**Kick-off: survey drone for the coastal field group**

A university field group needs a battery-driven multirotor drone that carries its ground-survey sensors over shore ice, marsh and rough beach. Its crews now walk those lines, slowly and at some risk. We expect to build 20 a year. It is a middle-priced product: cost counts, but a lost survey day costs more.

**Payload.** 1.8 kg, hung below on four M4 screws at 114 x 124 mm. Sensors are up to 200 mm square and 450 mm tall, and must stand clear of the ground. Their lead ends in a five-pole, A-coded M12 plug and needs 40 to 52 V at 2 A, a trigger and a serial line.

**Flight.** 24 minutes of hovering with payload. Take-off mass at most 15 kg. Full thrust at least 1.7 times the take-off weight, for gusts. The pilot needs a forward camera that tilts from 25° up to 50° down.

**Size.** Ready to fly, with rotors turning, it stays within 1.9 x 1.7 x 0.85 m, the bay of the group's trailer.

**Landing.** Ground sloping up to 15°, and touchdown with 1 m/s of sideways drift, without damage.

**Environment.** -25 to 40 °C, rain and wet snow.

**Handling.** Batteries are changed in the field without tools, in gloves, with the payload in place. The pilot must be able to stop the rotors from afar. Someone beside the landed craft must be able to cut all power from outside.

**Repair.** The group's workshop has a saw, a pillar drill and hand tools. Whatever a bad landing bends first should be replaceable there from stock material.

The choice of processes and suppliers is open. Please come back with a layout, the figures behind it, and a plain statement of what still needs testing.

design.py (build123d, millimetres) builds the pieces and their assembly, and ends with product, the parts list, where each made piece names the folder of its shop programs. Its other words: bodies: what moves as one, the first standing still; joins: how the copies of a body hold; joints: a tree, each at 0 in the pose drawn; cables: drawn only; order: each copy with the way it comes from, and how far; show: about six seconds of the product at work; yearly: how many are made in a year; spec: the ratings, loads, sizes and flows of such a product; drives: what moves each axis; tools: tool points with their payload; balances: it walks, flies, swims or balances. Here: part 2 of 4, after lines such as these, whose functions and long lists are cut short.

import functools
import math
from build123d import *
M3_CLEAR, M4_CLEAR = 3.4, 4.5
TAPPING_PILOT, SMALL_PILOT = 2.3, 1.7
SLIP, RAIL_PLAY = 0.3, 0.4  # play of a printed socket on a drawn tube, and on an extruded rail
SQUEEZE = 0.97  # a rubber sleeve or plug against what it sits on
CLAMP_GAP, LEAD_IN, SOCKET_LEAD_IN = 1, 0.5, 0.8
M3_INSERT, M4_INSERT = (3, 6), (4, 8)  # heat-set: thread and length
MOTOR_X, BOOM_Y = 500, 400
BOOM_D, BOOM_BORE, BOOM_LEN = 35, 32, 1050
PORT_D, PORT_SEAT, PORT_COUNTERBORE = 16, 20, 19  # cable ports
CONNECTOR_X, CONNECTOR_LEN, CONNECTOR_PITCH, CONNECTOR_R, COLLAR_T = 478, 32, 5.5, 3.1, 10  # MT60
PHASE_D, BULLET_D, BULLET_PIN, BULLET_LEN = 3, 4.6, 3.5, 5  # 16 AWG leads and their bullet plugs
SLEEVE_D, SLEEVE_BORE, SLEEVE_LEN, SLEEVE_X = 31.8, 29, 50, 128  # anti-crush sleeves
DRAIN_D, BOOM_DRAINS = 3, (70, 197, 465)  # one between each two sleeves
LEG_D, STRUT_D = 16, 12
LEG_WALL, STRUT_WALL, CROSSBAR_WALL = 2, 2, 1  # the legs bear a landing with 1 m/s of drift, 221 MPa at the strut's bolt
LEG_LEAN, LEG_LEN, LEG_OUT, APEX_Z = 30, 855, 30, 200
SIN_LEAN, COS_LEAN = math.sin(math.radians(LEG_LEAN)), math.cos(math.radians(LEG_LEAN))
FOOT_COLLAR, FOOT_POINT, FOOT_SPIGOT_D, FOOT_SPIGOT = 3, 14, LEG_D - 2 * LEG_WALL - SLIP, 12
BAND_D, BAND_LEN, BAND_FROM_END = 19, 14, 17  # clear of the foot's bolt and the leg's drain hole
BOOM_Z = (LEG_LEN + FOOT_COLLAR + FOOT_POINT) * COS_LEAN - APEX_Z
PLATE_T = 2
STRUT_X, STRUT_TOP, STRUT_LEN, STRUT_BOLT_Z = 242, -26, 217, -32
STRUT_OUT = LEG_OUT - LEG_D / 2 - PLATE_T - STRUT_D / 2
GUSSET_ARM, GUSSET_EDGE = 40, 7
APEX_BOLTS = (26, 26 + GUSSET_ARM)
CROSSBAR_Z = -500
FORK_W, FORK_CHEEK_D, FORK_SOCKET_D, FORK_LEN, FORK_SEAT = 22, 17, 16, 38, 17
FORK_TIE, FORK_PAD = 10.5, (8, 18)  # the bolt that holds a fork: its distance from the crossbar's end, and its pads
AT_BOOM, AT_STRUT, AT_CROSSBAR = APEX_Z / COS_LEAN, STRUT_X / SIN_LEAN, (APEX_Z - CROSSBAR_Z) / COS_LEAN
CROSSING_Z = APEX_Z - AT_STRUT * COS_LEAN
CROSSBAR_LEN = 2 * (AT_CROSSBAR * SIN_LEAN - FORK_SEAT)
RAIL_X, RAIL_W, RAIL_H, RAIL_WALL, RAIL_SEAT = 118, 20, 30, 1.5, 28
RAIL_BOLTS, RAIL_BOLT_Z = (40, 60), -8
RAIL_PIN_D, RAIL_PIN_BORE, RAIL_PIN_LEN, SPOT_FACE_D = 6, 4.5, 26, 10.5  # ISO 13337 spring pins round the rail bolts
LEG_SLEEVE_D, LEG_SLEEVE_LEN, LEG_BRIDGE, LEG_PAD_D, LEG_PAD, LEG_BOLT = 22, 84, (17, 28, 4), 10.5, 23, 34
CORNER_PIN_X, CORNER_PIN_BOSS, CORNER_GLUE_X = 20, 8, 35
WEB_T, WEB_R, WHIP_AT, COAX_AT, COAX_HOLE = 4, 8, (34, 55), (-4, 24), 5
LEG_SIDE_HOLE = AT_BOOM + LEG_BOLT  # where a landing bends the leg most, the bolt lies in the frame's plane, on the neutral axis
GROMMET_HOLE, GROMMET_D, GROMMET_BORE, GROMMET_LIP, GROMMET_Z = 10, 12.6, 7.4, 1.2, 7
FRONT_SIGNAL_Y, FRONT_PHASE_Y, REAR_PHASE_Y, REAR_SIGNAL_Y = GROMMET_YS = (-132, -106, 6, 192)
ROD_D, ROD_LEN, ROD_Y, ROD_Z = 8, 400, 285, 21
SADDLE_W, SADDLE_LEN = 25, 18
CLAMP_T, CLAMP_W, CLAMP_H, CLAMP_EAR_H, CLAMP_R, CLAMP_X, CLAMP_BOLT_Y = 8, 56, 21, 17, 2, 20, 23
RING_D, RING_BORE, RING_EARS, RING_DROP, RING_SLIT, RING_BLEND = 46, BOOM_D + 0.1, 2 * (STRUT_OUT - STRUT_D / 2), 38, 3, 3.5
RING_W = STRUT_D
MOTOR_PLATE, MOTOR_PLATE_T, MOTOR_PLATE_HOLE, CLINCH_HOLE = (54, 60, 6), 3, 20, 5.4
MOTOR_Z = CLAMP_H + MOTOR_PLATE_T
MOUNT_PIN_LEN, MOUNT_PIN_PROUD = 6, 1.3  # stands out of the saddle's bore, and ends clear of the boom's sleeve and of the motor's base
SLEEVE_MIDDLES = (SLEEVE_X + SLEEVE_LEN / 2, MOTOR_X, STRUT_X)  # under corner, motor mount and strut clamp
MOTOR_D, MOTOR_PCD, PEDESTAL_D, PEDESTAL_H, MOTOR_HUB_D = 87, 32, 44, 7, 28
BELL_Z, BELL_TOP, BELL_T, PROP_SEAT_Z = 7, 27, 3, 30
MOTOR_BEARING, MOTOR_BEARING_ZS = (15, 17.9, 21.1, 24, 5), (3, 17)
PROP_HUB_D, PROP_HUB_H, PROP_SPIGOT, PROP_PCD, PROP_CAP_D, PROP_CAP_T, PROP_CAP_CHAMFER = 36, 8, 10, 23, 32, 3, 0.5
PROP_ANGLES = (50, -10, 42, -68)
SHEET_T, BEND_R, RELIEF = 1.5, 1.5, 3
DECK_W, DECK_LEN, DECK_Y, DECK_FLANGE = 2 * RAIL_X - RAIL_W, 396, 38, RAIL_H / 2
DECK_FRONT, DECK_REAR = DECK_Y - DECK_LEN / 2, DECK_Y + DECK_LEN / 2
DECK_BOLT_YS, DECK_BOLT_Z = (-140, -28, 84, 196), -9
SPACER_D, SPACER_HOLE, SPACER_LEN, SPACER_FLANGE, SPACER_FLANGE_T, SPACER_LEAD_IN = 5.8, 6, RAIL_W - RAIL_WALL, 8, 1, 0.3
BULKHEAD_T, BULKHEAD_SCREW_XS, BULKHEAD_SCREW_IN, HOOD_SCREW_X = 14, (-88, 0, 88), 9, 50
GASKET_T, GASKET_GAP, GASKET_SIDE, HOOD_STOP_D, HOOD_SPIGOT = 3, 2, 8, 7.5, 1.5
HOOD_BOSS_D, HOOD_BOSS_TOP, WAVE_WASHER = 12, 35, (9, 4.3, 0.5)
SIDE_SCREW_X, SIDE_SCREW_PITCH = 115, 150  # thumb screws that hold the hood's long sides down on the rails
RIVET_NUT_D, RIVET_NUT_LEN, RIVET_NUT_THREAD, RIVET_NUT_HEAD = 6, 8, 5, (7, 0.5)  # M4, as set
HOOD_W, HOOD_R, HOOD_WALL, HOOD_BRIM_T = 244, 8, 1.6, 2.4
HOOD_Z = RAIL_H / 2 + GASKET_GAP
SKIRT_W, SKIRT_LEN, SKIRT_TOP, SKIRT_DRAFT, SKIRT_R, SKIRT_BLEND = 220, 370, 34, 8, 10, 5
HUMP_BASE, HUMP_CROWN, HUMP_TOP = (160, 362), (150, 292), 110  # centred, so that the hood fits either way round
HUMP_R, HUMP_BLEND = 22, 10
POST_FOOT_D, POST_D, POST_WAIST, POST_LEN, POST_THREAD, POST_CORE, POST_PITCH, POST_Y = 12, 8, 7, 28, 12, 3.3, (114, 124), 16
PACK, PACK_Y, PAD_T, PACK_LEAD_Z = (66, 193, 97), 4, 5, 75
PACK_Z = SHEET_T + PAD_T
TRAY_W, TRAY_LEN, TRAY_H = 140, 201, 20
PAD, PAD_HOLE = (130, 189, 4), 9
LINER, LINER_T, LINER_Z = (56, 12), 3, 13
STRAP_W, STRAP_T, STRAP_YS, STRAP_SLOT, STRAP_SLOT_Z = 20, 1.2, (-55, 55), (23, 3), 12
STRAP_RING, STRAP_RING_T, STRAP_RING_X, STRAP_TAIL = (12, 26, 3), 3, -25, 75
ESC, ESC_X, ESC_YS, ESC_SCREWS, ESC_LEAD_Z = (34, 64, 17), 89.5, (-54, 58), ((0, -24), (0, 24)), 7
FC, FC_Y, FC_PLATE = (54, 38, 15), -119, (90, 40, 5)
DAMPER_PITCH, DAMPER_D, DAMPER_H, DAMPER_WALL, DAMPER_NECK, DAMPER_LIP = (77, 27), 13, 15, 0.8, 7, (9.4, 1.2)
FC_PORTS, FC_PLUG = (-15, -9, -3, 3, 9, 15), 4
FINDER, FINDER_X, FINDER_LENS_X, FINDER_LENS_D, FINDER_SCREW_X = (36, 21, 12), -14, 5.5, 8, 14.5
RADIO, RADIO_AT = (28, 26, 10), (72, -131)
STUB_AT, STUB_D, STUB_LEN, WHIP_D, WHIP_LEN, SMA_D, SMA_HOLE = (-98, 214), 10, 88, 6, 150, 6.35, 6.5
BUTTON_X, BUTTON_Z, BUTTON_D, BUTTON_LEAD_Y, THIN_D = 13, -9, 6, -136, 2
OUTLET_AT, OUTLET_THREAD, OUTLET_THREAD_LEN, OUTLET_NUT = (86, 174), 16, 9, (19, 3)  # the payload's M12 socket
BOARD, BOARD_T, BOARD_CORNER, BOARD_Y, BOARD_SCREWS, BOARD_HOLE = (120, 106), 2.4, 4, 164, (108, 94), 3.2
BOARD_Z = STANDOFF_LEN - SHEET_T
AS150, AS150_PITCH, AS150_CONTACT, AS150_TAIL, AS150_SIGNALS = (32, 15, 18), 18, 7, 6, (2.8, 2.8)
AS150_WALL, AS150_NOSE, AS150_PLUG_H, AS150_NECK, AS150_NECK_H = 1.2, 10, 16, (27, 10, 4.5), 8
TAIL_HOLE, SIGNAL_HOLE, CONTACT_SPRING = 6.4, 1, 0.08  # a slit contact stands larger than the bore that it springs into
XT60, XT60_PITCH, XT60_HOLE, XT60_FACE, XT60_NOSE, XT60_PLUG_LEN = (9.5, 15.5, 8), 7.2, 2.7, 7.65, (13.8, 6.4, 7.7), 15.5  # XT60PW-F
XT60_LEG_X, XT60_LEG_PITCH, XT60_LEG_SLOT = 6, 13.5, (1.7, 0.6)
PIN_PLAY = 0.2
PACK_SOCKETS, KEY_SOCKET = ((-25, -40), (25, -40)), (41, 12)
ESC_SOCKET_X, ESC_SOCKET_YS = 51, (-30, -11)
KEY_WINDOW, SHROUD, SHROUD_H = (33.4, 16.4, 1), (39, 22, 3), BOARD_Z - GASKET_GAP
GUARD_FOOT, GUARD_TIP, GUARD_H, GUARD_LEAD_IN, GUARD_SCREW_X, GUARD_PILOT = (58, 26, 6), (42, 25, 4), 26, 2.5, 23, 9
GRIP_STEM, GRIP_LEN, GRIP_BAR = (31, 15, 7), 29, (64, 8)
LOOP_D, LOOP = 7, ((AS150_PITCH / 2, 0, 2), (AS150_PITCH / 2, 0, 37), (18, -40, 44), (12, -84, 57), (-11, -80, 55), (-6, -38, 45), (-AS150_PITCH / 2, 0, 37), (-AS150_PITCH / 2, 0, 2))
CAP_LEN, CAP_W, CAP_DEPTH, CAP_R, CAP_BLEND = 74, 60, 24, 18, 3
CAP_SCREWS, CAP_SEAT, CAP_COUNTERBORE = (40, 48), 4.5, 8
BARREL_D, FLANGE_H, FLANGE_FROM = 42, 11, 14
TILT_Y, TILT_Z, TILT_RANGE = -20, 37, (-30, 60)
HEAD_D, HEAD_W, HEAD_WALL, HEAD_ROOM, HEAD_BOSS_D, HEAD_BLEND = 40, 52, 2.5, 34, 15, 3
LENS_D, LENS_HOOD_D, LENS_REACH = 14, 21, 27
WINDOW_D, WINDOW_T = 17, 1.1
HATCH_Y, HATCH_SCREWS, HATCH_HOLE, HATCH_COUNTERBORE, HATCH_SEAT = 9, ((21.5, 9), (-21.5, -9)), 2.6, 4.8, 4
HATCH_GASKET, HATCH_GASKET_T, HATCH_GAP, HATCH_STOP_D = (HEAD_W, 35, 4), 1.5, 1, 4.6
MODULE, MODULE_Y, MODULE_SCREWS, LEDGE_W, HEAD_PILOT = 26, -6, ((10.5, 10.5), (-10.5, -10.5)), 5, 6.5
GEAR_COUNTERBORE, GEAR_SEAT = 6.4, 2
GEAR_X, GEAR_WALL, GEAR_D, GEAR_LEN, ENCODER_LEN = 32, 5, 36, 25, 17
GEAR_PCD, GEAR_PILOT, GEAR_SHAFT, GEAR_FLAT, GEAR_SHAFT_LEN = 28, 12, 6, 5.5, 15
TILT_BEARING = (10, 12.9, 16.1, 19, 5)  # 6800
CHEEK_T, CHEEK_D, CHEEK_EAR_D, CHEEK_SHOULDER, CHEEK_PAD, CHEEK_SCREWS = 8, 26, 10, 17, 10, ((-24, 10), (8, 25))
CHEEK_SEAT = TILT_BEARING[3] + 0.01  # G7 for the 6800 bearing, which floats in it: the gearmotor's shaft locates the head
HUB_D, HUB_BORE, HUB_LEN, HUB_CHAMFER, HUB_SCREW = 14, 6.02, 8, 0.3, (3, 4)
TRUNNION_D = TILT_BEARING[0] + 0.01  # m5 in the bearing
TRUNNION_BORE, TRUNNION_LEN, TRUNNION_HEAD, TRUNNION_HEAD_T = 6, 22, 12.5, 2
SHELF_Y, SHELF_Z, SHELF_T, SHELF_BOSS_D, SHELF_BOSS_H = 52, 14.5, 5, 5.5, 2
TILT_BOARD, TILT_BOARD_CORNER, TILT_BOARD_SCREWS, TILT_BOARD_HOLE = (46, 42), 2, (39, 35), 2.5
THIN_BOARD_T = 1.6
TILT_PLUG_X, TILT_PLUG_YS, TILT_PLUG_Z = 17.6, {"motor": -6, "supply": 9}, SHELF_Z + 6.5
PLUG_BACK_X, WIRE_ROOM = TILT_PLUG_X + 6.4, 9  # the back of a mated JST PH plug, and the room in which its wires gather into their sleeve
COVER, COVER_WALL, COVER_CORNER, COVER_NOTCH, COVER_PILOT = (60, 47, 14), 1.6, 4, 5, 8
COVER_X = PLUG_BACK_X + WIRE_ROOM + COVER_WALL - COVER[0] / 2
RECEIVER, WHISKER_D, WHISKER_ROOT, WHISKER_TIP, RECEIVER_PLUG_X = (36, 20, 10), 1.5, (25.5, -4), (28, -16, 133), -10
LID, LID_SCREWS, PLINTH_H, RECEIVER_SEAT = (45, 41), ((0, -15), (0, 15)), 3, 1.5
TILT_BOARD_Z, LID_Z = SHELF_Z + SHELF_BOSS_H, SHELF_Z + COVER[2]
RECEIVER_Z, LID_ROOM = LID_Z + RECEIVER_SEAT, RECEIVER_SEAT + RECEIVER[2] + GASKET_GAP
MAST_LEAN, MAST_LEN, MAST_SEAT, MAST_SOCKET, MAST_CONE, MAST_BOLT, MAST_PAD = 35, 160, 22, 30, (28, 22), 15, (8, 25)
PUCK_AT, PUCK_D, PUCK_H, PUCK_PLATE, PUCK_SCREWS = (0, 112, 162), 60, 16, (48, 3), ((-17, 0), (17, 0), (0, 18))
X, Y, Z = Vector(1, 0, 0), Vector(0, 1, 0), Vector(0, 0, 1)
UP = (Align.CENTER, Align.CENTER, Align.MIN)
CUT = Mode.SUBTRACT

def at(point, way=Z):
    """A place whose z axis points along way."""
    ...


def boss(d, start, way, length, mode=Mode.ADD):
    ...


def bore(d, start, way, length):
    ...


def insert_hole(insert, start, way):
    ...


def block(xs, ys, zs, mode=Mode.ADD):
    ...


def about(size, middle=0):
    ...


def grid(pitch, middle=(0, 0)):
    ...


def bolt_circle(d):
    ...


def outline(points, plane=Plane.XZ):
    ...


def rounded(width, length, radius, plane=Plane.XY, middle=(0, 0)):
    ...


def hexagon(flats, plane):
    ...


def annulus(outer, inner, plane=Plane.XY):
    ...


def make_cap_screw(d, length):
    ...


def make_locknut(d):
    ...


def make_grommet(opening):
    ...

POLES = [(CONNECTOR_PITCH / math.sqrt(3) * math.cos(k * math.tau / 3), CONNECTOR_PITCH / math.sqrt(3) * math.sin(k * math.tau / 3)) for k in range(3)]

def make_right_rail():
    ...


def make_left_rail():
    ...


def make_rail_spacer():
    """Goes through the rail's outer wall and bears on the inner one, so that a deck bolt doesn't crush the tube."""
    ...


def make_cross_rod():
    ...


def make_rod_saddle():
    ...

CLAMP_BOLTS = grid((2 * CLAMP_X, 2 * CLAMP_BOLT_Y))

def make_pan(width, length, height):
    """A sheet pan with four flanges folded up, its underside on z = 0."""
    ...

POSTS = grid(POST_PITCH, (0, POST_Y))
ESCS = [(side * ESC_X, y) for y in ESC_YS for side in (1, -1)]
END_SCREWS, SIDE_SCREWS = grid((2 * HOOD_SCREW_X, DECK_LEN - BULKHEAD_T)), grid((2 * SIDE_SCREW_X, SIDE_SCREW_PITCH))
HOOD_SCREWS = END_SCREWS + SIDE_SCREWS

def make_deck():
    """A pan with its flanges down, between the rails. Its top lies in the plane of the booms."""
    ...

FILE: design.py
def make_hood_body(inset):
    """A low skirt over the side bays and a hump over the packs, each made smaller by inset."""
    with BuildPart() as skirt:
        extrude(rounded(SKIRT_W - 2 * inset, SKIRT_LEN - 2 * inset, SKIRT_R - inset, Plane.XY.offset(HOOD_Z)), amount=SKIRT_TOP - HOOD_Z - inset, taper=SKIRT_DRAFT)
        fillet(skirt.edges().group_by(Axis.Z)[-1], SKIRT_BLEND - inset)
    with BuildPart() as body:
        for (width, length), z in ((HUMP_BASE, SKIRT_TOP - 3), (HUMP_CROWN, HUMP_TOP - inset)):
            with BuildSketch(Plane.XY.offset(z)):
                RectangleRounded(width - 2 * inset, length - 2.6 * inset, HUMP_R - inset)
        loft(ruled=True)
        fillet(body.edges().group_by(Axis.Z)[-1], HUMP_BLEND - inset)
        add(skirt.part)
    return body.part


def make_hood():
    """Sheds rain and snow. The bay is not airtight: it drains at the deck's corner notches and breathes through the rails. Heat leaves through the deck."""
    outside, inside = make_hood_body(0), make_hood_body(HOOD_WALL)
    with BuildPart() as hood:
        extrude(rounded(HOOD_W, DECK_LEN, HOOD_R, Plane.XY.offset(HOOD_Z)), amount=HOOD_BRIM_T)
        add(outside)
        with BuildSketch(Plane.XY.offset(HOOD_Z)):  # bosses for the thumb screws
            for x, y in END_SCREWS:
                SlotCenterPoint((x, y - math.copysign(HOOD_BOSS_D / 2, y)), (x, y), HOOD_BOSS_D)
            for x, y in SIDE_SCREWS:
                SlotCenterPoint((x - math.copysign(HOOD_BOSS_D / 2, x), y), (x, y), HOOD_BOSS_D)
        extrude(amount=HOOD_BOSS_TOP - HOOD_Z)
        add(inside, mode=CUT)
        for x, y in END_SCREWS:  # spigots that locate it in the bulkheads and set the gasket's squeeze
            boss(HOOD_STOP_D, (x, y, HOOD_Z), -Z, GASKET_GAP + HOOD_SPIGOT)
        chamfer(hood.edges().group_by(Axis.Z)[0], LEAD_IN)
        for x, y in SIDE_SCREWS:  # stops on the rivet nuts' heads
            boss(HOOD_STOP_D, (x, y, HOOD_Z), -Z, GASKET_GAP - RIVET_NUT_HEAD[1])
        for x, y in HOOD_SCREWS:
            bore(M4_CLEAR, (x, y, 0), Z, HOOD_BOSS_TOP)
            insert_hole(M4_INSERT, (x, y, HOOD_BOSS_TOP), -Z)
    return hood.part


def make_hood_gasket():
    """Of soft closed-cell EPDM, 20 kPa at a third of squeeze."""
    with BuildPart() as gasket:
        with BuildSketch():
            RectangleRounded(SKIRT_W + 2 * GASKET_SIDE, DECK_LEN, HOOD_R)
            RectangleRounded(SKIRT_W, DECK_LEN - 2 * BULKHEAD_T, HOOD_R, mode=CUT)
            with Locations(*SIDE_SCREWS):
                Circle(HOOD_W / 2 - SIDE_SCREW_X)
            with Locations(*HOOD_SCREWS):
                Circle(HOOD_STOP_D / 2 + 0.25, mode=CUT)
        extrude(amount=-GASKET_T)
    return gasket.part


TRAY_HOLES = [(x, y - PACK_Y) for x, y in POSTS]


def make_battery_tray():
    pan = make_pan(TRAY_W, TRAY_LEN, TRAY_H)
    with BuildPart() as tray:
        add(pan)
        for x, y in TRAY_HOLES:
            bore(M4_CLEAR, (x, y, 0), Z, SHEET_T)
        with BuildSketch(Plane.YZ):
            with Locations(*((y, STRAP_SLOT_Z) for y in STRAP_YS)):
                SlotOverall(*STRAP_SLOT)
        extrude(amount=TRAY_W / 2, both=True, mode=CUT)
    return tray.part


def make_battery_pad():
    with BuildPart() as pad:
        with BuildSketch():
            RectangleRounded(*PAD)
            with Locations(*TRAY_HOLES):
                Circle(PAD_HOLE / 2, mode=CUT)
        extrude(amount=PAD_T)
    return pad.part


def make_tray_liner():
    with BuildPart() as liner:
        extrude(rounded(*LINER, 2), amount=LINER_T)
    return liner.part


def make_battery():
    with BuildPart() as pack:
        Box(*PACK, align=UP)
        fillet(pack.edges().filter_by(Axis.Y), 4)
        extrude(rounded(30, 9, 3, Plane.XZ.offset(-PACK[1] / 2), (0, PACK_LEAD_Z - PACK_Z)), amount=-3)
    return pack.part


def make_battery_strap():
    """Two halves whose eyes are tacked shut in the tray's slots for good. Only the ring on top of the packs is worked: the tail goes through it and back onto itself.
    It is drawn closed, as one piece"""
    top, slot_top = PACK_Z + PACK[2], STRAP_SLOT_Z + STRAP_SLOT[1] / 2
    with BuildPart() as strap:
        with BuildSketch(Plane.XZ):
            with Locations((0, top / 2)):
                RectangleRounded(2 * (PACK[0] + STRAP_T), top + 2 * STRAP_T, 4 + STRAP_T)
                RectangleRounded(2 * PACK[0], top, 4, mode=CUT)
            Rectangle(TRAY_W, 2 * slot_top, mode=CUT)
            eye = TRAY_W / 2 + STRAP_T - PACK[0]
            for side in (-1, 1):
                with Locations((side * (PACK[0] + eye / 2), (slot_top + TRAY_H) / 2)):
                    Rectangle(eye, TRAY_H - slot_top + 2 * STRAP_T)
                with Locations((side * (TRAY_W - SHEET_T) / 2, (slot_top + TRAY_H) / 2)):
                    Rectangle(SHEET_T, TRAY_H - slot_top, mode=CUT)
            with Locations((STRAP_RING_X + STRAP_TAIL / 2, top + STRAP_T)):
                Rectangle(STRAP_TAIL, 2 * STRAP_T)
        extrude(amount=STRAP_W / 2, both=True)
        extrude(rounded(*STRAP_RING, Plane.XY.offset(top), (STRAP_RING_X, 0)), amount=STRAP_RING_T)
    return strap.part


# Radius and height along a post's side
POST_SIDE = [(POST_FOOT_D / 2, 0), (POST_FOOT_D / 2, 1.5), (POST_WAIST / 2, 5), (POST_WAIST / 2, 13), (POST_D / 2, 15), (POST_D / 2, POST_LEN - LEAD_IN), (POST_D / 2 - LEAD_IN, POST_LEN)]


def make_payload_post():
    with BuildPart() as post:
        revolve(outline([(0, 0), *POST_SIDE, (0, POST_LEN)]))
        bore(POST_CORE, (0, 0, 0), Z, POST_LEN)
        bore(4, (0, 0, 0), Z, POST_THREAD)  # M4 at both ends
        bore(4, (0, 0, POST_LEN), -Z, POST_THREAD)
    return post.part


def make_controller_plate():
    """Of stainless steel, whose weight tunes the mount."""
    with BuildPart() as plate:
        with BuildSketch():
            RectangleRounded(*FC_PLATE)
            with Locations(*grid(DAMPER_PITCH)):
                Circle(DAMPER_NECK / 2, mode=CUT)
        extrude(amount=SHEET_T)
    return plate.part


def make_key_frame(height):
    with BuildPart() as frame:
        with BuildSketch():
            RectangleRounded(*SHROUD)
            RectangleRounded(*KEY_WINDOW, mode=CUT)
        extrude(amount=height)
    return frame.part


def make_key_shroud():
    """Bonded round the deck's window, which it shuts off from the bay."""
    return make_key_frame(SHROUD_H)


def make_key_seal():
    """Squeezed on the shroud by the power board's screws."""
    return make_key_frame(GASKET_T)


def make_key_guard():
    """Its straight bore takes the loop key one way only, and centres the key's body before the nose meets the socket."""
    width, depth = (size + 2 * SLIP for size in AS150[:2])
    with BuildPart() as guard:
        loft([rounded(*GUARD_FOOT), rounded(*GUARD_TIP, Plane.XY.offset(-GUARD_H))])
        extrude(keyed(width, depth, Plane.XY), amount=-GUARD_H, mode=CUT)
        loft([keyed(width, depth, Plane.XY.offset(GUARD_LEAD_IN - GUARD_H)), keyed(width + 2 * GUARD_LEAD_IN, depth + 2 * GUARD_LEAD_IN, Plane.XY.offset(-GUARD_H))], mode=CUT)
        for x in (-GUARD_SCREW_X, GUARD_SCREW_X):
            bore(TAPPING_PILOT, (x, 0, 0), -Z, GUARD_PILOT)
    return guard.part


def make_key_grip():
    """Two of these are bonded round the key's neck and wires: a T-handle on the plug's axis, with a finger's room below the guard."""
    bar_w, bar_h = GRIP_BAR
    with BuildPart() as grip:
        extrude(rounded(*GRIP_STEM), amount=GRIP_LEN - bar_h / 2)
        extrude(rounded(bar_w, bar_h, 3, Plane.XZ, (0, GRIP_LEN - bar_h / 2)), amount=GRIP_STEM[1] / 2, both=True)
        extrude(rounded(AS150_NECK[0] + SLIP, AS150_NECK[1] + SLIP, AS150_NECK[2]), amount=AS150_NECK_H + SLIP, mode=CUT)
        for x in about(AS150_PITCH):
            bore(LOOP_D + SLIP, (x, 0, 0), Z, GRIP_LEN)
        split(bisect_by=Plane.XZ)
    return grip.part


# ---------------------------------------------------------------- electrics
def main_pins(middle=(0, 0)):
    return [(x, middle[1]) for x in about(AS150_PITCH, middle[0])]


ESC_SOCKETS = [(side * ESC_SOCKET_X, y) for y in ESC_SOCKET_YS for side in (1, -1)]


def make_power_board():
    with BuildPart() as board:
        with BuildSketch():
            RectangleRounded(*BOARD, BOARD_CORNER)
            with Locations(*grid(BOARD_SCREWS)):
                Circle(BOARD_HOLE / 2, mode=CUT)
            with Locations(*PACK_SOCKETS, KEY_SOCKET):
                with Locations(*main_pins()):
                    Circle(TAIL_HOLE / 2, mode=CUT)
                with Locations(*grid(AS150_SIGNALS)):
                    Circle(SIGNAL_HOLE / 2, mode=CUT)
            with Locations(*ESC_SOCKETS), GridLocations(0, XT60_PITCH, 1, 2):
                Circle(XT60_HOLE / 2, mode=CUT)
            with Locations(*((x + math.copysign(XT60_LEG_X, x), y) for x, y in ESC_SOCKETS)), GridLocations(0, XT60_LEG_PITCH, 1, 2):
                SlotOverall(*XT60_LEG_SLOT, mode=CUT)
        extrude(amount=BOARD_T)
    return board.part


def keyed(width, depth, plane):
    """The section of a power plug: two corners are cut, so that it goes in one way only."""
    with BuildSketch(plane) as section:
        Rectangle(width, depth)
        chamfer(section.vertices().group_by(Axis.X)[0], depth / 4)
    return section.sketch


def make_as150_socket():
    """Upright, for boards: two 7 mm contacts on 6 mm solder tails, and four signal pins between them."""
    width, depth, height = AS150
    with BuildPart() as socket:
        extrude(keyed(width, depth, Plane.XY), amount=height)
        extrude(keyed(width - 2 * AS150_WALL, depth - 2 * AS150_WALL, Plane.XY.offset(height)), amount=-AS150_NOSE - LEAD_IN, mode=CUT)
        for x, y in main_pins():
            boss(AS150_CONTACT, (x, y, 0), Z, height - 2)
            boss(AS150_TAIL, (x, y, 0), -Z, BOARD_T + 1)
        for x, y in grid(AS150_SIGNALS):
            boss(SIGNAL_HOLE - PIN_PLAY, (x, y, -BOARD_T - 1), Z, height - 2)
    return socket.part


def make_as150_plug():
    width, depth, _ = AS150
    with BuildPart() as plug:
        extrude(keyed(width - 2 * AS150_WALL - PIN_PLAY, depth - 2 * AS150_WALL - PIN_PLAY, Plane.XY), amount=-AS150_NOSE)
        chamfer(plug.edges().group_by(Axis.Z)[0], 1)
        extrude(keyed(width, depth, Plane.XY), amount=AS150_PLUG_H)
        extrude(rounded(*AS150_NECK, Plane.XY.offset(AS150_PLUG_H)), amount=AS150_NECK_H)
        for d, places in ((AS150_CONTACT - CONTACT_SPRING, main_pins()), (SIGNAL_HOLE, grid(AS150_SIGNALS))):
            for x, y in places:
                bore(d, (x, y, 0), -Z, AS150_NOSE)
    return plug.part


def make_loop_key():
    """An anti-spark plug whose poles are joined by a loop of 8 AWG wire. Its contacts hold it with some 40 N; a snag on the loop only cocks it in the guard."""
    plug = make_as150_plug()
    with BuildPart() as key:
        add(plug)
        with BuildLine() as loop:
            FilletPolyline(*((x, y, AS150_PLUG_H + z) for x, y, z in LOOP), radius=LOOP_D + 2)
        with BuildSketch(Plane.XY.offset(AS150_PLUG_H + LOOP[0][2])):
            with Locations(LOOP[0][:2]):
                Circle(LOOP_D / 2)
        sweep(path=loop.line)
    return key.part


XT60_MOUTH = Plane((XT60_FACE, 0, XT60[2] / 2), x_dir=Y, z_dir=X)


def make_xt60_socket():
    """Right-angled, with two retaining legs: its pins stand at the origin and its nose faces +x."""
    with BuildPart() as socket:
        extrude(keyed(XT60[1], XT60[2], XT60_MOUTH), amount=-XT60[0])
        extrude(keyed(*XT60_NOSE[:2], XT60_MOUTH), amount=XT60_NOSE[2])
        for y in about(XT60_PITCH):
            boss(XT60_HOLE - PIN_PLAY, (0, y, 1), -Z, BOARD_T + 2)
            bore(BULLET_PIN, (XT60_FACE, y, XT60[2] / 2), X, XT60_NOSE[2])
        with BuildSketch(Plane.XY.offset(XT60[2] / 2)):
            with Locations((XT60_LEG_X, 0)), GridLocations(0, XT60_LEG_PITCH, 1, 2):
                SlotOverall(*(size - PIN_PLAY for size in XT60_LEG_SLOT))
        extrude(amount=-XT60[2] / 2 - BOARD_T - 1)
    return socket.part


def make_xt60_plug():
    width, depth, length = XT60_NOSE
    with BuildPart() as plug:
        extrude(keyed(XT60[1], XT60[2], Plane.XY), amount=XT60_PLUG_LEN)
        extrude(keyed(width + PIN_PLAY, depth + PIN_PLAY, Plane.XY), amount=length + SLIP, mode=CUT)
        for x in about(XT60_PITCH):
            boss(BULLET_PIN, (x, 0, 1), Z, length)
    return plug.part


def make_bullet_plug():
    """With its insulating sleeve. It passes the holes in boom and rail, so a loom goes in ready-made."""
    with BuildPart() as bullet:
        boss(BULLET_D, (0, 0, 0), Z, BULLET_LEN)
        boss(BULLET_PIN, (0, 0, 0), -Z, BULLET_LEN)
    return bullet.part


def make_payload_socket():
    """M12, A-coded, to IEC 61076-2-101; its M16 x 1.5 thread points to -z through the deck."""
    with BuildPart() as socket:
        extrude(hexagon(OUTLET_NUT[0], Plane.XY), amount=OUTLET_NUT[1])
        boss(OUTLET_THREAD, (0, 0, 0), -Z, OUTLET_THREAD_LEN)
        boss(15, (0, 0, 0), Z, 11)
        extrude(annulus(12, 8.2, Plane.XY.offset(11)), amount=-8, mode=CUT)
        with Locations((0, 0, 11)):
            Cylinder(0.55, 12, mode=CUT)
            with PolarLocations(2.5, 4):
                Cylinder(0.55, 12, mode=CUT)
    return socket.part


def connector_section(radius):
    with BuildSketch() as section:
        RegularPolygon(CONNECTOR_PITCH / math.sqrt(3), 3)
        offset(amount=radius)
    return section.sketch


def make_phase_connector():
    """A three-pole MT60 plug and its socket, drawn mated as one piece"""
    with BuildPart() as connector:
        extrude(connector_section(CONNECTOR_R), amount=CONNECTOR_LEN)
    return connector.part


def make_connector_collar():
    """Holds the connector clear of the boom's floor, and comes out with it. Water passes its notches."""
    with BuildPart() as collar:
        with BuildSketch():
            Circle(SLEEVE_BORE / SQUEEZE / 2)
            add(connector_section(CONNECTOR_R - SLIP), mode=CUT)
            with PolarLocations(SLEEVE_BORE / 2, 3, start_angle=60):
                Circle(DRAIN_D, mode=CUT)
        extrude(amount=COLLAR_T)
    return collar.part


def make_speed_controller():
    with BuildPart() as controller:
        extrude(rounded(ESC[0], ESC[1], 3), amount=ESC[2])
        with Locations((0, 0, ESC[2])), GridLocations(4, 0, 7, 1):  # cooling fins
            Box(2, ESC[1] - 8, 5, mode=CUT)
        for x, y in ESC_SCREWS:
            bore(3, (x, y, 0), Z, 6)
        for up, across in POLES:  # bullet sockets for the phases
            bore(BULLET_PIN, (across, -ESC[1] / 2, ESC_LEAD_Z + up), Y, BULLET_LEN + LEAD_IN)
    return controller.part


def make_flight_controller():
    with BuildPart() as controller:
        extrude(rounded(FC[0], FC[1], 2), amount=FC[2])
        chamfer(controller.edges().group_by(Axis.Z)[-1], 1.5)
        with Locations(*((x, y, FC[2] / 2) for x in about(FC[0]) for y in FC_PORTS)):  # JST GH plugs in their sockets
            Box(2 * FC_PLUG, 4.2, 9)
    return controller.part


def make_rangefinder():
    with BuildPart() as finder:
        extrude(rounded(FINDER[0], FINDER[1], 3), amount=FINDER[2])
        for side in (-1, 1):
            boss(FINDER_LENS_D, (side * FINDER_LENS_X, 0, 0), -Z, SHEET_T)
            bore(3, (side * FINDER_SCREW_X, 0, 0), Z, 6)
    return finder.part


def make_radio():
    with BuildPart() as radio:
        extrude(rounded(RADIO[0], RADIO[1], 2), amount=RADIO[2])
        with Locations((0, 0, RADIO[2])), GridLocations(0, 4, 1, 5):
            Box(RADIO[0] - 6, 2, 3, mode=CUT)
    return radio.part


def make_aerial(d, tip, length):
    """Screws onto an SMA bulkhead socket, 1/4-36, whose thread points to -z through the wall; the two are drawn as one"""
    with BuildPart() as aerial:
        revolve(outline([(0, -9), (SMA_D / 2, -9), (SMA_D / 2, 0), (4.5, 0), (4.5, 14), (d / 2, 20), (tip / 2, length - 1), (tip / 2 - 1, length), (0, length)]))
    return aerial.part


def make_arming_button():
    with BuildPart() as button:
        revolve(outline([(0, -8), (BUTTON_D / 2 - 0.5, -8), (BUTTON_D / 2 - 0.5, -6), (BUTTON_D / 2, -6), (BUTTON_D / 2, 0), (5, 0), (5, 2), (3.5, 2), (3.5, 6), (0, 6)]))
    return button.part


# ---------------------------------------------------------------- nose camera and mast
CAP_BOLTS = grid(CAP_SCREWS)


def make_clamp_cap():
    """The lower half of the clamps in the middle of both booms."""
    with BuildPart() as cap:
        with BuildSketch(Plane.YZ):
            RectangleRounded(CAP_W, 2 * CAP_DEPTH, CAP_R)
        extrude(amount=CAP_LEN / 2, both=True)
        fillet(cap.edges().filter_by(Axis.X, reverse=True), CAP_BLEND)
        split(bisect_by=Plane.XY.offset(-CLAMP_GAP / 2), keep=Keep.BOTTOM)
        bore(BOOM_D, (-CAP_LEN / 2, 0, 0), X, CAP_LEN)
        bore(PORT_D, (0, 0, 0), Y, CAP_W)
        bore(PORT_COUNTERBORE, (0, PORT_SEAT, 0), Y, CAP_W)
        for x, y in CAP_BOLTS:
            bore(M4_CLEAR, (x, y, 0), -Z, CAP_DEPTH)
            bore(CAP_COUNTERBORE, (x, y, -CAP_SEAT), -Z, CAP_DEPTH)
    return cap.part


def make_clamp_saddle():
    """The upper half, on which the camera's yoke and the mast's foot are built."""
    with BuildPart() as saddle:
        boss(BARREL_D, (-CAP_LEN / 2, 0, 0), X, CAP_LEN)
        for side in (-1, 1):
            extrude(rounded(CAP_LEN / 2 - FLANGE_FROM, CAP_W, CAP_BLEND, middle=(side * (CAP_LEN / 2 + FLANGE_FROM) / 2, 0)), amount=FLANGE_H)
        split(bisect_by=Plane.XY.offset(CLAMP_GAP / 2))
        bore(BOOM_D, (-CAP_LEN / 2, 0, 0), X, CAP_LEN)
        bore(PORT_D, (0, 0, 0), Y, CAP_W)
        bore(PORT_COUNTERBORE, (0, PORT_SEAT, 0), Y, CAP_W)
        for x, y in CAP_BOLTS:
            insert_hole(M4_INSERT, (x, y, 0), Z)
    return saddle.part


GEAR_SCREWS = [(TILT_Y + y, TILT_Z + z) for y, z in bolt_circle(GEAR_PCD)]
SHELF_HOLES = grid(TILT_BOARD_SCREWS, (0, SHELF_Y))


def make_camera_yoke():
    saddle, inner = make_clamp_saddle(), GEAR_X - GEAR_WALL
    with BuildPart() as yoke:
        add(saddle)
        with BuildSketch(Plane.YZ.offset(inner)):  # wall for the gearmotor: a 12 pilot and 4 x M3 on a 28 circle
            with Locations((TILT_Y, TILT_Z)):
                Circle(HEAD_D / 2)
            Polygon((-CAP_W / 2, FLANGE_H), (HEAD_D / 2, FLANGE_H), (TILT_Y + 0.35 * HEAD_D, TILT_Z + 0.35 * HEAD_D), (TILT_Y - 0.45 * HEAD_D, TILT_Z - 0.2 * HEAD_D), align=None)
            Circle(BOOM_D / 2 + 1, mode=CUT)
            with Locations((TILT_Y, TILT_Z)):
                Circle((GEAR_PILOT + SLIP) / 2, mode=CUT)
        extrude(amount=GEAR_WALL)
        for y, z in GEAR_SCREWS:
            bore(M3_CLEAR, (inner, y, z), X, GEAR_WALL)
            bore(GEAR_COUNTERBORE, (inner, y, z), X, GEAR_SEAT)
        for y, z in CHEEK_SCREWS:  # pads for the bearing cheek
            with BuildSketch(Plane.YZ.offset(-CAP_LEN / 2)):
                SlotCenterPoint((0.93 * y, 0.93 * z), (y, z), CHEEK_EAR_D)
                Circle(BOOM_D / 2 + 1, mode=CUT)
            extrude(amount=CHEEK_PAD)
            insert_hole(M3_INSERT, (-CAP_LEN / 2, y, z), X)
        # Shelf for the tilt board
        depth = SHELF_Y + COVER[1] / 2 - BOOM_D / 2
        extrude(rounded(COVER[0], depth, COVER_CORNER, Plane.XY.offset(SHELF_Z), (COVER_X, (BOOM_D + depth) / 2)), amount=-SHELF_T)
        for x, y in SHELF_HOLES:
            boss(SHELF_BOSS_D, (x, y, SHELF_Z), Z, SHELF_BOSS_H)
            bore(TILT_BOARD_HOLE, (x, y, TILT_BOARD_Z), -Z, SHELF_BOSS_H + SHELF_T)
    return yoke.part


def make_tilt_board():
    with BuildPart() as board:
        extrude(rounded(*TILT_BOARD, TILT_BOARD_CORNER), amount=THIN_BOARD_T)
        for x, y in grid(TILT_BOARD_SCREWS):
            bore(TILT_BOARD_HOLE, (x, y, 0), Z, THIN_BOARD_T)
    return board.part


def make_tilt_board_cover():
    """Goes on over the plugged board, which its posts clamp; its skirt stops short of the shelf, z = 0, so that water drains. The receiver lies in a plinth on its roof."""
    width, depth, height = COVER
    on_board, plug_z, roof = SHELF_BOSS_H + THIN_BOARD_T, TILT_PLUG_Z - SHELF_Z, Plane.XY.offset(height)
    with BuildPart() as cover:
        extrude(rounded(width, depth, COVER_CORNER, roof, (COVER_X, 0)), amount=SLIP - height)
        fillet(cover.edges().group_by(Axis.Z)[-1], COVER_WALL)
        extrude(rounded(width - 2 * COVER_WALL, depth - 2 * COVER_WALL, COVER_CORNER - COVER_WALL, middle=(COVER_X, 0)), amount=height - COVER_WALL, mode=CUT)
        for x, y in grid(TILT_BOARD_SCREWS):
            boss(SHELF_BOSS_D, (x, y, on_board), Z, height - COVER_WALL - on_board)
            bore(SMALL_PILOT, (x, y, on_board), Z, COVER_PILOT)
        with BuildSketch(Plane.YZ.offset(PLUG_BACK_X)):  # notches for the two sleeved cables
            for y in TILT_PLUG_YS.values():
                SlotCenterPoint((y, 0), (y, plug_z), COVER_NOTCH)
        extrude(amount=width, mode=CUT)
        extrude(rounded(*(size - 2 * (COVER_WALL + SLIP) for size in LID), COVER_CORNER - COVER_WALL, roof), amount=PLINTH_H)
        block(about(LID[0]), about(RECEIVER[1] + 2 * SLIP), (height + RECEIVER_SEAT, height + PLINTH_H), CUT)
        for x, y in LID_SCREWS:
            bore(HATCH_HOLE, (x, y, 0), Z, height + PLINTH_H)
    return cover.part


def make_receiver_lid():
    """Shuts the receiver and its plug in, and is screwed on from below. Its rim, z = 0, stands round the plinth; only the three wires pass it."""
    wire_z, inside = RECEIVER_SEAT + RECEIVER[2] / 2, [size - 2 * COVER_WALL for size in LID]
    with BuildPart() as lid:
        extrude(rounded(*LID, COVER_CORNER, Plane.XY.offset(SLIP)), amount=LID_ROOM + COVER_WALL - SLIP)
        fillet(lid.edges().group_by(Axis.Z)[-1], COVER_WALL)
        extrude(rounded(*inside, COVER_CORNER - COVER_WALL), amount=LID_ROOM, mode=CUT)
        for x, y in LID_SCREWS:
            boss(SHELF_BOSS_D, (x, y, PLINTH_H), Z, LID_ROOM - PLINTH_H)
            bore(SMALL_PILOT, (x, y, PLINTH_H), Z, COVER_PILOT)
        for side in (1, -1):  # ribs at the receiver's ends
            block((side * (RECEIVER[0] / 2 + SLIP), side * inside[0] / 2), about(COVER_WALL, 4), (PLINTH_H, LID_ROOM))
        with BuildSketch(Plane.YZ):
            SlotCenterPoint((WHISKER_ROOT[1], 0), (WHISKER_ROOT[1], wire_z), WHISKER_D + SLIP)
        extrude(amount=LID[0], both=True, mode=CUT)
        with BuildSketch(Plane.XZ):
            SlotCenterPoint((RECEIVER_PLUG_X, 0), (RECEIVER_PLUG_X, wire_z), 2.5 + SLIP)
        extrude(amount=-LID[1], mode=CUT)
    return lid.part


def make_receiver_pad():
    with BuildPart() as pad:
        extrude(rounded(RECEIVER[0] - 4, RECEIVER[1] - 4, 2), amount=-GASKET_T)
    return pad.part


CHEEK_EARS = [(TILT_Y - y, z - TILT_Z) for y, z in CHEEK_SCREWS]


def cheek_outline():
    """Seen from outside along the tilt axis, which is its origin."""
    with BuildSketch() as sketch:
        Circle(CHEEK_D / 2)
        for x, y in CHEEK_EARS:
            SlotCenterPoint((x / 2, y / 2), (x, y), CHEEK_EAR_D)
        roots = [v for v in sketch.vertices() if abs(Vector(v).length - CHEEK_D / 2) < 0.01 and abs(v.Y) > 0.01]
        fillet(roots, RING_BLEND)
    return sketch.sketch


def make_bearing_cheek():
    with BuildPart() as cheek:
        extrude(cheek_outline(), amount=-CHEEK_T)
        seat, depth = CHEEK_SEAT / 2, TILT_BEARING[4]
        revolve(outline([(0, 0), (seat + LEAD_IN, 0), (seat, -LEAD_IN), (seat, -depth), (CHEEK_SHOULDER / 2, -depth), (CHEEK_SHOULDER / 2, -CHEEK_T), (0, -CHEEK_T)]), mode=CUT)
        for x, y in CHEEK_EARS:
            bore(M3_CLEAR, (x, y, 0), -Z, CHEEK_T)
    return cheek.part


def make_trunnion():
    """Hollow, for the camera's cable. Its head bears on z = 0."""
    with BuildPart() as trunnion:
        extrude(annulus(TRUNNION_D, TRUNNION_BORE), amount=TRUNNION_LEN)
        chamfer(trunnion.edges().group_by(Axis.Z)[-1].sort_by(SortBy.RADIUS)[-1], LEAD_IN)
        extrude(annulus(TRUNNION_HEAD, TRUNNION_BORE), amount=-TRUNNION_HEAD_T)
    return trunnion.part


def make_tilt_hub():
    """Bonded in the head. Its set screw bears on the flat of the gearmotor's shaft."""
    with BuildPart() as hub:
        extrude(annulus(HUB_D, HUB_BORE), amount=HUB_LEN)
        chamfer(hub.edges().filter_by(GeomType.CIRCLE).sort_by(SortBy.RADIUS)[-2:], HUB_CHAMFER)
        bore(HUB_SCREW[0], (0, 0, HUB_LEN / 2), X, HUB_D)
    return hub.part


def flatted(d, flat, plane):
    with BuildSketch(plane) as section:
        Circle(d / 2)
        with Locations((0, flat)):
            Rectangle(d, d, mode=CUT)
    return section.sketch


@functools.cache
def make_head_shell():
    with BuildPart() as shell:
        boss(HEAD_D, (-HEAD_W / 2, 0, 0), X, HEAD_W)
        fillet(shell.edges().filter_by(GeomType.CIRCLE), HEAD_BLEND)
        boss(LENS_HOOD_D, (0, 0, 0), -Y, LENS_REACH)
        bore(HEAD_D - 2 * HEAD_WALL, (-HEAD_ROOM / 2, 0, 0), X, HEAD_ROOM)
    return shell.part


def make_camera_head():
    shell = make_head_shell()
    with BuildPart() as head:
        add(shell)
        block(about(HEAD_W), (HATCH_Y, HEAD_D), about(HEAD_D), CUT)
        boss(HEAD_BOSS_D, (-HEAD_ROOM / 2, 0, 0), -X, (CAP_LEN - HEAD_ROOM) / 2 - 1)
        bore(TILT_BEARING[0] + SLIP, (0, 0, 0), -X, CAP_LEN)
        bore(GEAR_SHAFT + 1, (0, 0, 0), X, HEAD_W)
        bore(HUB_D + SLIP, (HEAD_W / 2, 0, 0), -X, HUB_LEN)
        bore(M3_CLEAR, ((HEAD_W - HUB_LEN) / 2, 0, 0), -Y, HEAD_D)  # for the set screw's key; it ends at the bonded hub
        bore(DRAIN_D, (0, 0, 0), -Z, HEAD_D)
        bore(LENS_D + 2 * SLIP, (0, 0, 0), -Y, LENS_REACH)
        bore(WINDOW_D + 2 * SLIP, (0, -LENS_REACH, 0), Y, WINDOW_T)
        for x, z in MODULE_SCREWS:
            with BuildSketch(Plane.YZ.offset(x)):  # ledge for the module
                with Locations((MODULE_Y - HEAD_D / 2, z + math.copysign((HEAD_D - LEDGE_W) / 2, z))):
                    Rectangle(HEAD_D, HEAD_D)
                Circle((HEAD_D - HEAD_WALL) / 2, mode=Mode.INTERSECT)
            extrude(amount=LEDGE_W / 2, both=True)
            bore(SMALL_PILOT, (x, MODULE_Y, z), -Y, HEAD_PILOT)
        for x, z in HATCH_SCREWS:
            bore(SMALL_PILOT, (x, HATCH_Y, z), -Y, HEAD_PILOT)
    return head.part


def make_camera_hatch():
    shell = make_head_shell()
    with BuildPart() as hatch:
        add(shell)
        block(about(HEAD_W), (HATCH_Y + HATCH_GAP, HEAD_D), about(HEAD_D), Mode.INTERSECT)
        for x, z in HATCH_SCREWS:  # stops that set the gasket's squeeze
            boss(HATCH_STOP_D, (x, HATCH_Y, z), Y, HATCH_GAP)
            bore(HATCH_HOLE, (x, HATCH_Y, z), Y, HEAD_D)
            bore(HATCH_COUNTERBORE, (x, HATCH_Y + HATCH_SEAT, z), Y, HEAD_D)
    return hatch.part


def make_hatch_gasket():
    with BuildPart() as gasket:
        with BuildSketch():
            RectangleRounded(*HATCH_GASKET)
            RectangleRounded(HEAD_ROOM, HATCH_GASKET[1] - 2 * HEAD_WALL - 1, 1, mode=CUT)
            with Locations(*HATCH_SCREWS):
                Circle((HATCH_STOP_D + SLIP) / 2, mode=CUT)
        extrude(amount=-HATCH_GASKET_T)
    return gasket.part


def make_camera_window():
    with BuildPart() as window:
        Cylinder(WINDOW_D / 2, WINDOW_T, align=UP)
    return window.part

def make_camera_module():
    with BuildPart() as module:
        block(about(MODULE), (MODULE_Y, MODULE_Y + THIN_BOARD_T), about(MODULE))
        block((-8, -2), (MODULE_Y + THIN_BOARD_T, 2), about(5))  # JST SH socket, whose plug of 5 x 2.8 passes the trunnion
        boss(LENS_D, (0, MODULE_Y, 0), -Y, LENS_REACH + MODULE_Y - 2)
        bore(LENS_D - 3, (0, 2 - LENS_REACH, 0), Y, 1)
        for x, z in MODULE_SCREWS:
            bore(2.4, (x, MODULE_Y, z), Y, THIN_BOARD_T)
    return module.part


def make_tilt_gearmotor():
    """Its face is x = 0, and its shaft points to -x."""
    with BuildPart() as motor:
        boss(GEAR_D, (0, 0, 0), X, GEAR_LEN)
        boss(GEAR_PILOT, (0, 0, 0), -X, 3)
        bore(GEAR_SHAFT + 0.05, (-3, 0, 0), X, 15)
        for y, z in bolt_circle(GEAR_PCD):
            bore(3, (0, y, z), X, 6)
    return motor.part


def make_tilt_encoder():
    with BuildPart() as encoder:
        boss(GEAR_D, (GEAR_LEN, 0, 0), X, ENCODER_LEN)
        fillet(encoder.edges().sort_by(Axis.X)[-1], 2.5)
    return encoder.part


def make_tilt_shaft():
    with BuildPart() as shaft:
        boss(GEAR_SHAFT, (-4, 0, 0), X, 16)
        extrude(flatted(GEAR_SHAFT, GEAR_FLAT, Plane((0, 0, 0), x_dir=Z, z_dir=X)), amount=-GEAR_SHAFT_LEN)
    return shaft.part


def make_receiver():
    """With its plug, and its two thin aerials, which leave at its ends and rise behind the camera toward the legs."""
    (root_x, root_y), (tip_x, tip_y, tip_z), middle = WHISKER_ROOT, WHISKER_TIP, RECEIVER[2] / 2
    with BuildPart() as receiver:
        extrude(rounded(RECEIVER[0], RECEIVER[1], 2), amount=RECEIVER[2])
        block(about(7, RECEIVER_PLUG_X), (0, RECEIVER[1] / 2 + FC_PLUG), about(4, middle))
        for side in (-1, 1):
            bend, tip = Vector(side * root_x, root_y, middle), Vector(side * tip_x, tip_y - SHELF_Y, tip_z - RECEIVER_Z)
            with BuildLine() as wire:
                FilletPolyline((side, root_y, middle), bend, tip + (bend - tip).normalized(), radius=2 * WHISKER_D)
            with BuildSketch(Plane.YZ.offset(side)):
                with Locations((root_y, middle)):
                    Circle(WHISKER_D / 2)
            sweep(path=wire.line)
            boss(3.5, tip, bend - tip, 24)
    return receiver.part


UP_MAST = Vector(0, math.sin(math.radians(MAST_LEAN)), math.cos(math.radians(MAST_LEAN)))
MAST_HOLES = (MAST_BOLT, MAST_LEN - MAST_BOLT)
MAST_BOLTS = [UP_MAST * (MAST_SEAT + s) - X * MAST_PAD[1] / 2 for s in MAST_HOLES]


def make_mast_foot():
    saddle = make_clamp_saddle()
    with BuildPart() as foot:
        add(saddle)
        with Locations(at(UP_MAST * MAST_SEAT * 0.6, UP_MAST)):
            Cone(MAST_CONE[0] / 2, MAST_CONE[1] / 2, MAST_SEAT * 0.4 + MAST_SOCKET, align=UP)
        boss(MAST_PAD[0], MAST_BOLTS[0], X, MAST_PAD[1])
        bore(BOOM_D, (-CAP_LEN / 2, 0, 0), X, CAP_LEN)
        bore(PORT_D, (0, 0, 0), Y, CAP_W)
        bore(PORT_COUNTERBORE, (0, PORT_SEAT, 0), Y, CAP_W)
        bore(LEG_D + SLIP, UP_MAST * MAST_SEAT, UP_MAST, 2 * MAST_SOCKET)
        bore(M3_CLEAR, MAST_BOLTS[0], X, MAST_PAD[1])
        bore(DRAIN_D, UP_MAST * (MAST_SEAT + DRAIN_D / 2 + LEAD_IN), X.cross(-UP_MAST), MAST_CONE[0])
    return foot.part


def make_mast():
    """Of the legs' tube. Its two cross bolts keep the compass on the craft's heading."""
    with BuildPart() as mast:
        extrude(annulus(LEG_D, LEG_D - 2 * LEG_WALL), amount=MAST_LEN)
        for z in MAST_HOLES:
            bore(M3_CLEAR, (-LEG_D, 0, z), X, 2 * LEG_D)
    return mast.part


def make_mast_head():
    """Holds the antenna level, by three screws that fit one way only."""
    mouth = UP_MAST * (MAST_SEAT + MAST_LEN - MAST_SOCKET)
    with BuildPart() as head:
        boss(MAST_CONE[1], mouth, UP_MAST, 2 * MAST_SOCKET)
        split(bisect_by=Plane.XY.offset(PUCK_AT[2]), keep=Keep.BOTTOM)
        boss(PUCK_PLATE[0], PUCK_AT, -Z, PUCK_PLATE[1])
        boss(MAST_PAD[0], MAST_BOLTS[1], X, MAST_PAD[1])
        bore(LEG_D + SLIP, mouth, UP_MAST, MAST_SOCKET)
        bore(M3_CLEAR, MAST_BOLTS[1], X, MAST_PAD[1])
        for x, y in PUCK_SCREWS:
            bore(M3_CLEAR, Vector(PUCK_AT) + (x, y, 0), -Z, PUCK_PLATE[1])
    return head.part


def make_gnss_puck():
    with BuildPart() as puck:
        Cylinder(PUCK_D / 2, PUCK_H, align=UP)
        fillet(puck.edges().sort_by(Axis.Z)[-1], 9)
        for x, y in PUCK_SCREWS:
            bore(3, (x, y, 0), Z, 6)
    return puck.part


# ---------------------------------------------------------------- places
LEVEL = Pos(0, 0, BOOM_Z)
HALF_TURN = Rot(0, 0, 180)
# Each boom has a frame of its own, with +y toward the body
FRONT, REAR = BOOMS = [LEVEL * Pos(0, -BOOM_Y, 0), LEVEL * Pos(0, BOOM_Y, 0) * HALF_TURN]
# The four arms: front right, front left, rear left, rear right
ARMS = [(boom, side) for boom in BOOMS for side in (1, -1)]
ARM_NAMES = ["front right", "front left", "rear left", "rear right"]


def on_arms(*spots, way=Z):
    """Places on each of the four arms, from spots and a way given for a boom's right half."""
    return [boom * at((side * x, y, z), (side * way.X, way.Y, way.Z)) for boom, side in ARMS for x, y, z in spots]


def on_deck(spots, z=0, way=Z):
    return [LEVEL * at((x, y, z), way) for x, y in spots]


def within(places, *inner):
    return [place * spot for place in places for spot in inner]


def nuts(bolts, grip):
    return [bolt * at((0, 0, -grip), -Z) for bolt in bolts]


def on_leg(station, y=0):
    return station * SIN_LEAN, y - LEG_OUT, APEX_Z - station * COS_LEAN


def handed(x, y, z):
    """Places on the four arms, those on a boom's left half turned about z."""
    return [boom * Location((side * x, y, z), (0, 0, 90 - 90 * side)) for boom, side in ARMS]


ALONG_BOOM = Location(Plane.YZ)
corner_places = [boom * Pos(side * RAIL_X, 0, 0) for boom, side in ARMS]
sleeves = [place for x in SLEEVE_MIDDLES for place in on_arms((x - SLEEVE_LEN / 2, 0, 0), way=X)]
bungs, connectors = ([boom * Location(Plane((side * x, 0, 0), x_dir=Z, z_dir=X * side)) for boom, side in ARMS] for x in (BOOM_LEN / 2, CONNECTOR_X))
corner_bushes, middle_bushes = on_arms((RAIL_X, PORT_SEAT, 0), way=Y), within(BOOMS, at((0, PORT_SEAT, 0), Y))
corner_pins = on_arms((RAIL_X + CORNER_PIN_X, -BOOM_BORE / 2, 0), way=-Y)
rail_bolts = on_arms(*((RAIL_X + RAIL_PIN_LEN / 2, y, RAIL_BOLT_Z) for y in RAIL_BOLTS), way=X)
rail_spacers = [LEVEL * at((side * (RAIL_X + RAIL_W / 2), y, DECK_BOLT_Z), X * side) for side in (1, -1) for y in DECK_BOLT_YS]
deck_bolts = within(rail_spacers, Pos(0, 0, SPACER_FLANGE_T))
saddle_bolts = [LEVEL * at((side * (RAIL_X + SADDLE_W / 2), ROD_Y, DECK_BOLT_Z), X * side) for side in (1, -1)]
grommets = [LEVEL * at((side * (DECK_W + RAIL_WALL) / 2, y, GROMMET_Z), -X * side) for side in (1, -1) for y in GROMMET_YS]

legs = within(handed(*on_leg(0)), Rot(0, -LEG_LEAN, 0))
feet = within(legs, Location((0, 0, -LEG_LEN), (180, 0, 0)))
bands = within(legs[:2], at((0, 0, BAND_FROM_END + BAND_LEN - LEG_LEN), -Z))
apex_plates = within(BOOMS, *(Location(on_leg(0, y), (90, 0, 0)) for y in (-LEG_D / 2, LEG_D / 2 + PLATE_T)))
apex_bolts = on_arms(*(on_leg(station, -LEG_D / 2 - PLATE_T) for station in APEX_BOLTS), way=-Y)
upper_leg_bolts = on_arms(on_leg(AT_BOOM - LEG_BOLT, -LEG_PAD / 2), way=-Y)
lower_leg_bolts = within(legs, at((-LEG_PAD / 2, 0, -LEG_SIDE_HOLE), -X))
leg_bolts = upper_leg_bolts + lower_leg_bolts
gussets = within(handed(*on_leg(AT_STRUT, (LEG_D + PLATE_T) / 2)), Location((0, PLATE_T / 2, 0), (90, 0, 0)))
struts = [boom * Pos(side * STRUT_X, -STRUT_OUT, STRUT_TOP) for boom, side in ARMS]
strut_plugs = within(struts, at((0, 0, -STRUT_LEN), -Z))
strut_clamps = [boom * Pos(side * STRUT_X + RING_W / 2, 0, 0) * ALONG_BOOM for boom, side in ARMS]
strut_bolts = on_arms((STRUT_X, -STRUT_OUT - STRUT_D / 2, STRUT_BOLT_Z), way=-Y)
crossing_bolts = on_arms(on_leg(AT_STRUT, -LEG_D / 2), way=-Y)
gusset_leg_bolts = on_arms(on_leg(AT_STRUT - GUSSET_ARM, -LEG_D / 2), way=-Y)
gusset_strut_bolts = on_arms((STRUT_X, LEG_D / 2 - LEG_OUT, CROSSING_Z + GUSSET_ARM), way=-Y)
forks = handed(*on_leg(AT_CROSSBAR))
fork_bolts = on_arms(on_leg(AT_CROSSBAR, -FORK_W / 2), way=-Y)
crossbar_bolts = on_arms((CROSSBAR_LEN / 2 - FORK_TIE, -LEG_OUT - FORK_PAD[1] / 2, CROSSBAR_Z), way=-Y)
foot_bolts = on_arms(on_leg(LEG_LEN - FOOT_SPIGOT / 2, -LEG_D / 2), way=-Y)

mounts = handed(MOTOR_X, 0, 0)
upper_clamps = within(mounts, *(Pos(x + CLAMP_T / 2, 0, 0) * ALONG_BOOM for x in (-CLAMP_X, CLAMP_X)))
lower_clamps = within(upper_clamps, HALF_TURN)
mount_pins = within(upper_clamps, at((0, BOOM_D / 2 - MOUNT_PIN_PROUD, -CLAMP_T / 2), Y))
clamp_screws = within(mounts, *(at((x, y, -CLAMP_EAR_H), -Z) for x, y in CLAMP_BOLTS))
clinch_nuts = within(mounts, *(Pos(x, y, MOTOR_Z) for x, y in CLAMP_BOLTS))
motors = within(mounts, Pos(0, 0, MOTOR_Z))
motor_screws = within(motors, *(at((x, y, -MOTOR_PLATE_T), -Z) for x, y in bolt_circle(MOTOR_PCD)))
motor_bearings = within(motors, *(Pos(0, 0, z) for z in MOTOR_BEARING_ZS))
rotors = [Location(motor.position, (0, 0, angle)) for motor, angle in zip(motors, PROP_ANGLES)]
propellers = within(rotors, Pos(0, 0, PROP_SEAT_Z))
propeller_screws = within(propellers, *(Pos(x, y, PROP_HUB_H + PROP_CAP_T) for x, y in bolt_circle(PROP_PCD)))

bulkheads = [LEVEL * Pos(0, DECK_FRONT, 0), LEVEL * Pos(0, DECK_REAR, 0) * HALF_TURN]
end_spots, side_spots = ([(x, y + DECK_Y) for x, y in screws] for screws in (END_SCREWS, SIDE_SCREWS))
hood_bosses, hood_inserts, rivet_nuts = on_deck(end_spots + side_spots, HOOD_BOSS_TOP), on_deck(end_spots, RAIL_H / 2 - HOOD_SPIGOT), on_deck(side_spots, RAIL_H / 2)
bullets = [LEVEL * at((x + across, y - ESC[1] / 2, ESC_LEAD_Z + up), -Y) for x, y in ESCS for up, across in POLES]
outlets = on_deck([OUTLET_AT], -SHEET_T, -Z)
liners = [LEVEL * Location(Plane((side * (TRAY_W / 2 - SHEET_T), PACK_Y, LINER_Z), x_dir=Y, z_dir=-X * side)) for side in (1, -1)]
liners += [LEVEL * Location(Plane((x, PACK_Y + end * (TRAY_LEN / 2 - SHEET_T), LINER_Z), x_dir=X, z_dir=-Y * end)) for end in (1, -1) for x in about(PACK[0])]
BOARD_PLACE = LEVEL * Pos(0, BOARD_Y, BOARD_Z)
as150_sockets = [BOARD_PLACE * Pos(x, y, BOARD_T) for x, y in PACK_SOCKETS] + [BOARD_PLACE * Location((*KEY_SOCKET, 0), (180, 0, 0))]
as150_plugs = within(as150_sockets, Pos(0, 0, AS150[2]))
key_grips = within(as150_plugs[2:], Pos(0, 0, AS150_PLUG_H), Pos(0, 0, AS150_PLUG_H) * HALF_TURN)
xt60_sockets = [BOARD_PLACE * Location((x, y, BOARD_T), (0, 0, 0 if x > 0 else 180)) for x, y in ESC_SOCKETS]
xt60_plugs = within(xt60_sockets, Location(XT60_MOUTH))
whips = on_arms((RAIL_X + WHIP_AT[0], WHIP_AT[1], -WEB_T / 2), way=-Z)[:2]
stubs = on_deck([STUB_AT], -SHEET_T, -Z)
aerial_nuts = nuts(whips, WEB_T) + nuts(stubs, SHEET_T)
buttons = [LEVEL * at((BUTTON_X, DECK_FRONT, BUTTON_Z), -Y)]

TILT = FRONT * Pos(0, TILT_Y, TILT_Z)
cap_screws = within(BOOMS, *(at((x, y, -CAP_SEAT), -Z) for x, y in CAP_BOLTS))
cap_inserts = within(BOOMS, *(at((x, y, CLAMP_GAP / 2), -Z) for x, y in CAP_BOLTS))
gear_screws = [FRONT * at((GEAR_X - GEAR_WALL + GEAR_SEAT, y, z), -X) for y, z in GEAR_SCREWS]
cheek_inserts = [FRONT * at((-CAP_LEN / 2, y, z), -X) for y, z in CHEEK_SCREWS]
cheek_screws = within(cheek_inserts, Pos(0, 0, CHEEK_T))
TILT_BEARING_PLACE = TILT * at((-CAP_LEN / 2 - CHEEK_T, 0, 0), X)
HUB_PLACE = TILT * Location(Plane((HEAD_W / 2 - HUB_LEN, 0, 0), x_dir=-Y, z_dir=X))
module_screws = [TILT * at((x, MODULE_Y + THIN_BOARD_T, z), Y) for x, z in MODULE_SCREWS]
hatch_screws = [TILT * at((x, HATCH_Y + HATCH_SEAT, z), Y) for x, z in HATCH_SCREWS]
lid_screws = [FRONT * at((x, SHELF_Y + y, LID_Z - COVER_WALL), -Z) for x, y in LID_SCREWS]
PUCK_PLACE = REAR * Pos(PUCK_AT)
mast_bolts = [REAR * at(start, -X) for start in MAST_BOLTS]
puck_screws = [PUCK_PLACE * at((x, y, -PUCK_PLATE[1]), -Z) for x, y in PUCK_SCREWS]


def copies(piece, places):
    return [place * piece for place in places]


if __name__ == "__main__":
    assembly = Compound(children=[
        LEVEL * make_deck(),  # Deck-1
        LEVEL * Pos(RAIL_X, 0, 0) * make_right_rail(),  # Right rail-1
        LEVEL * Pos(-RAIL_X, 0, 0) * make_left_rail(),  # Left rail-1
        *copies(make_grommet(GROMMET_BORE), grommets),  # Grommet
        LEVEL * Pos(BUTTON_X, BUTTON_LEAD_Y, -SHEET_T / 2) * make_grommet(THIN_D),  # Button grommet-1
        *copies(make_rail_spacer(), rail_spacers),  # Rail spacer
        *copies(make_cap_screw(3, 30), deck_bolts + saddle_bolts),  # Deck bolt
        *copies(make_locknut(3), nuts(rail_spacers, RAIL_W + SHEET_T) + nuts(saddle_bolts, SADDLE_W)),  # Deck nut
        LEVEL * at((-ROD_LEN / 2, ROD_Y, ROD_Z), X) * make_cross_rod(),  # Cross rod-1
        *copies(make_rod_saddle(), [LEVEL * Pos(x, ROD_Y, 0) for x in (RAIL_X, -RAIL_X)]),  # Rod saddle
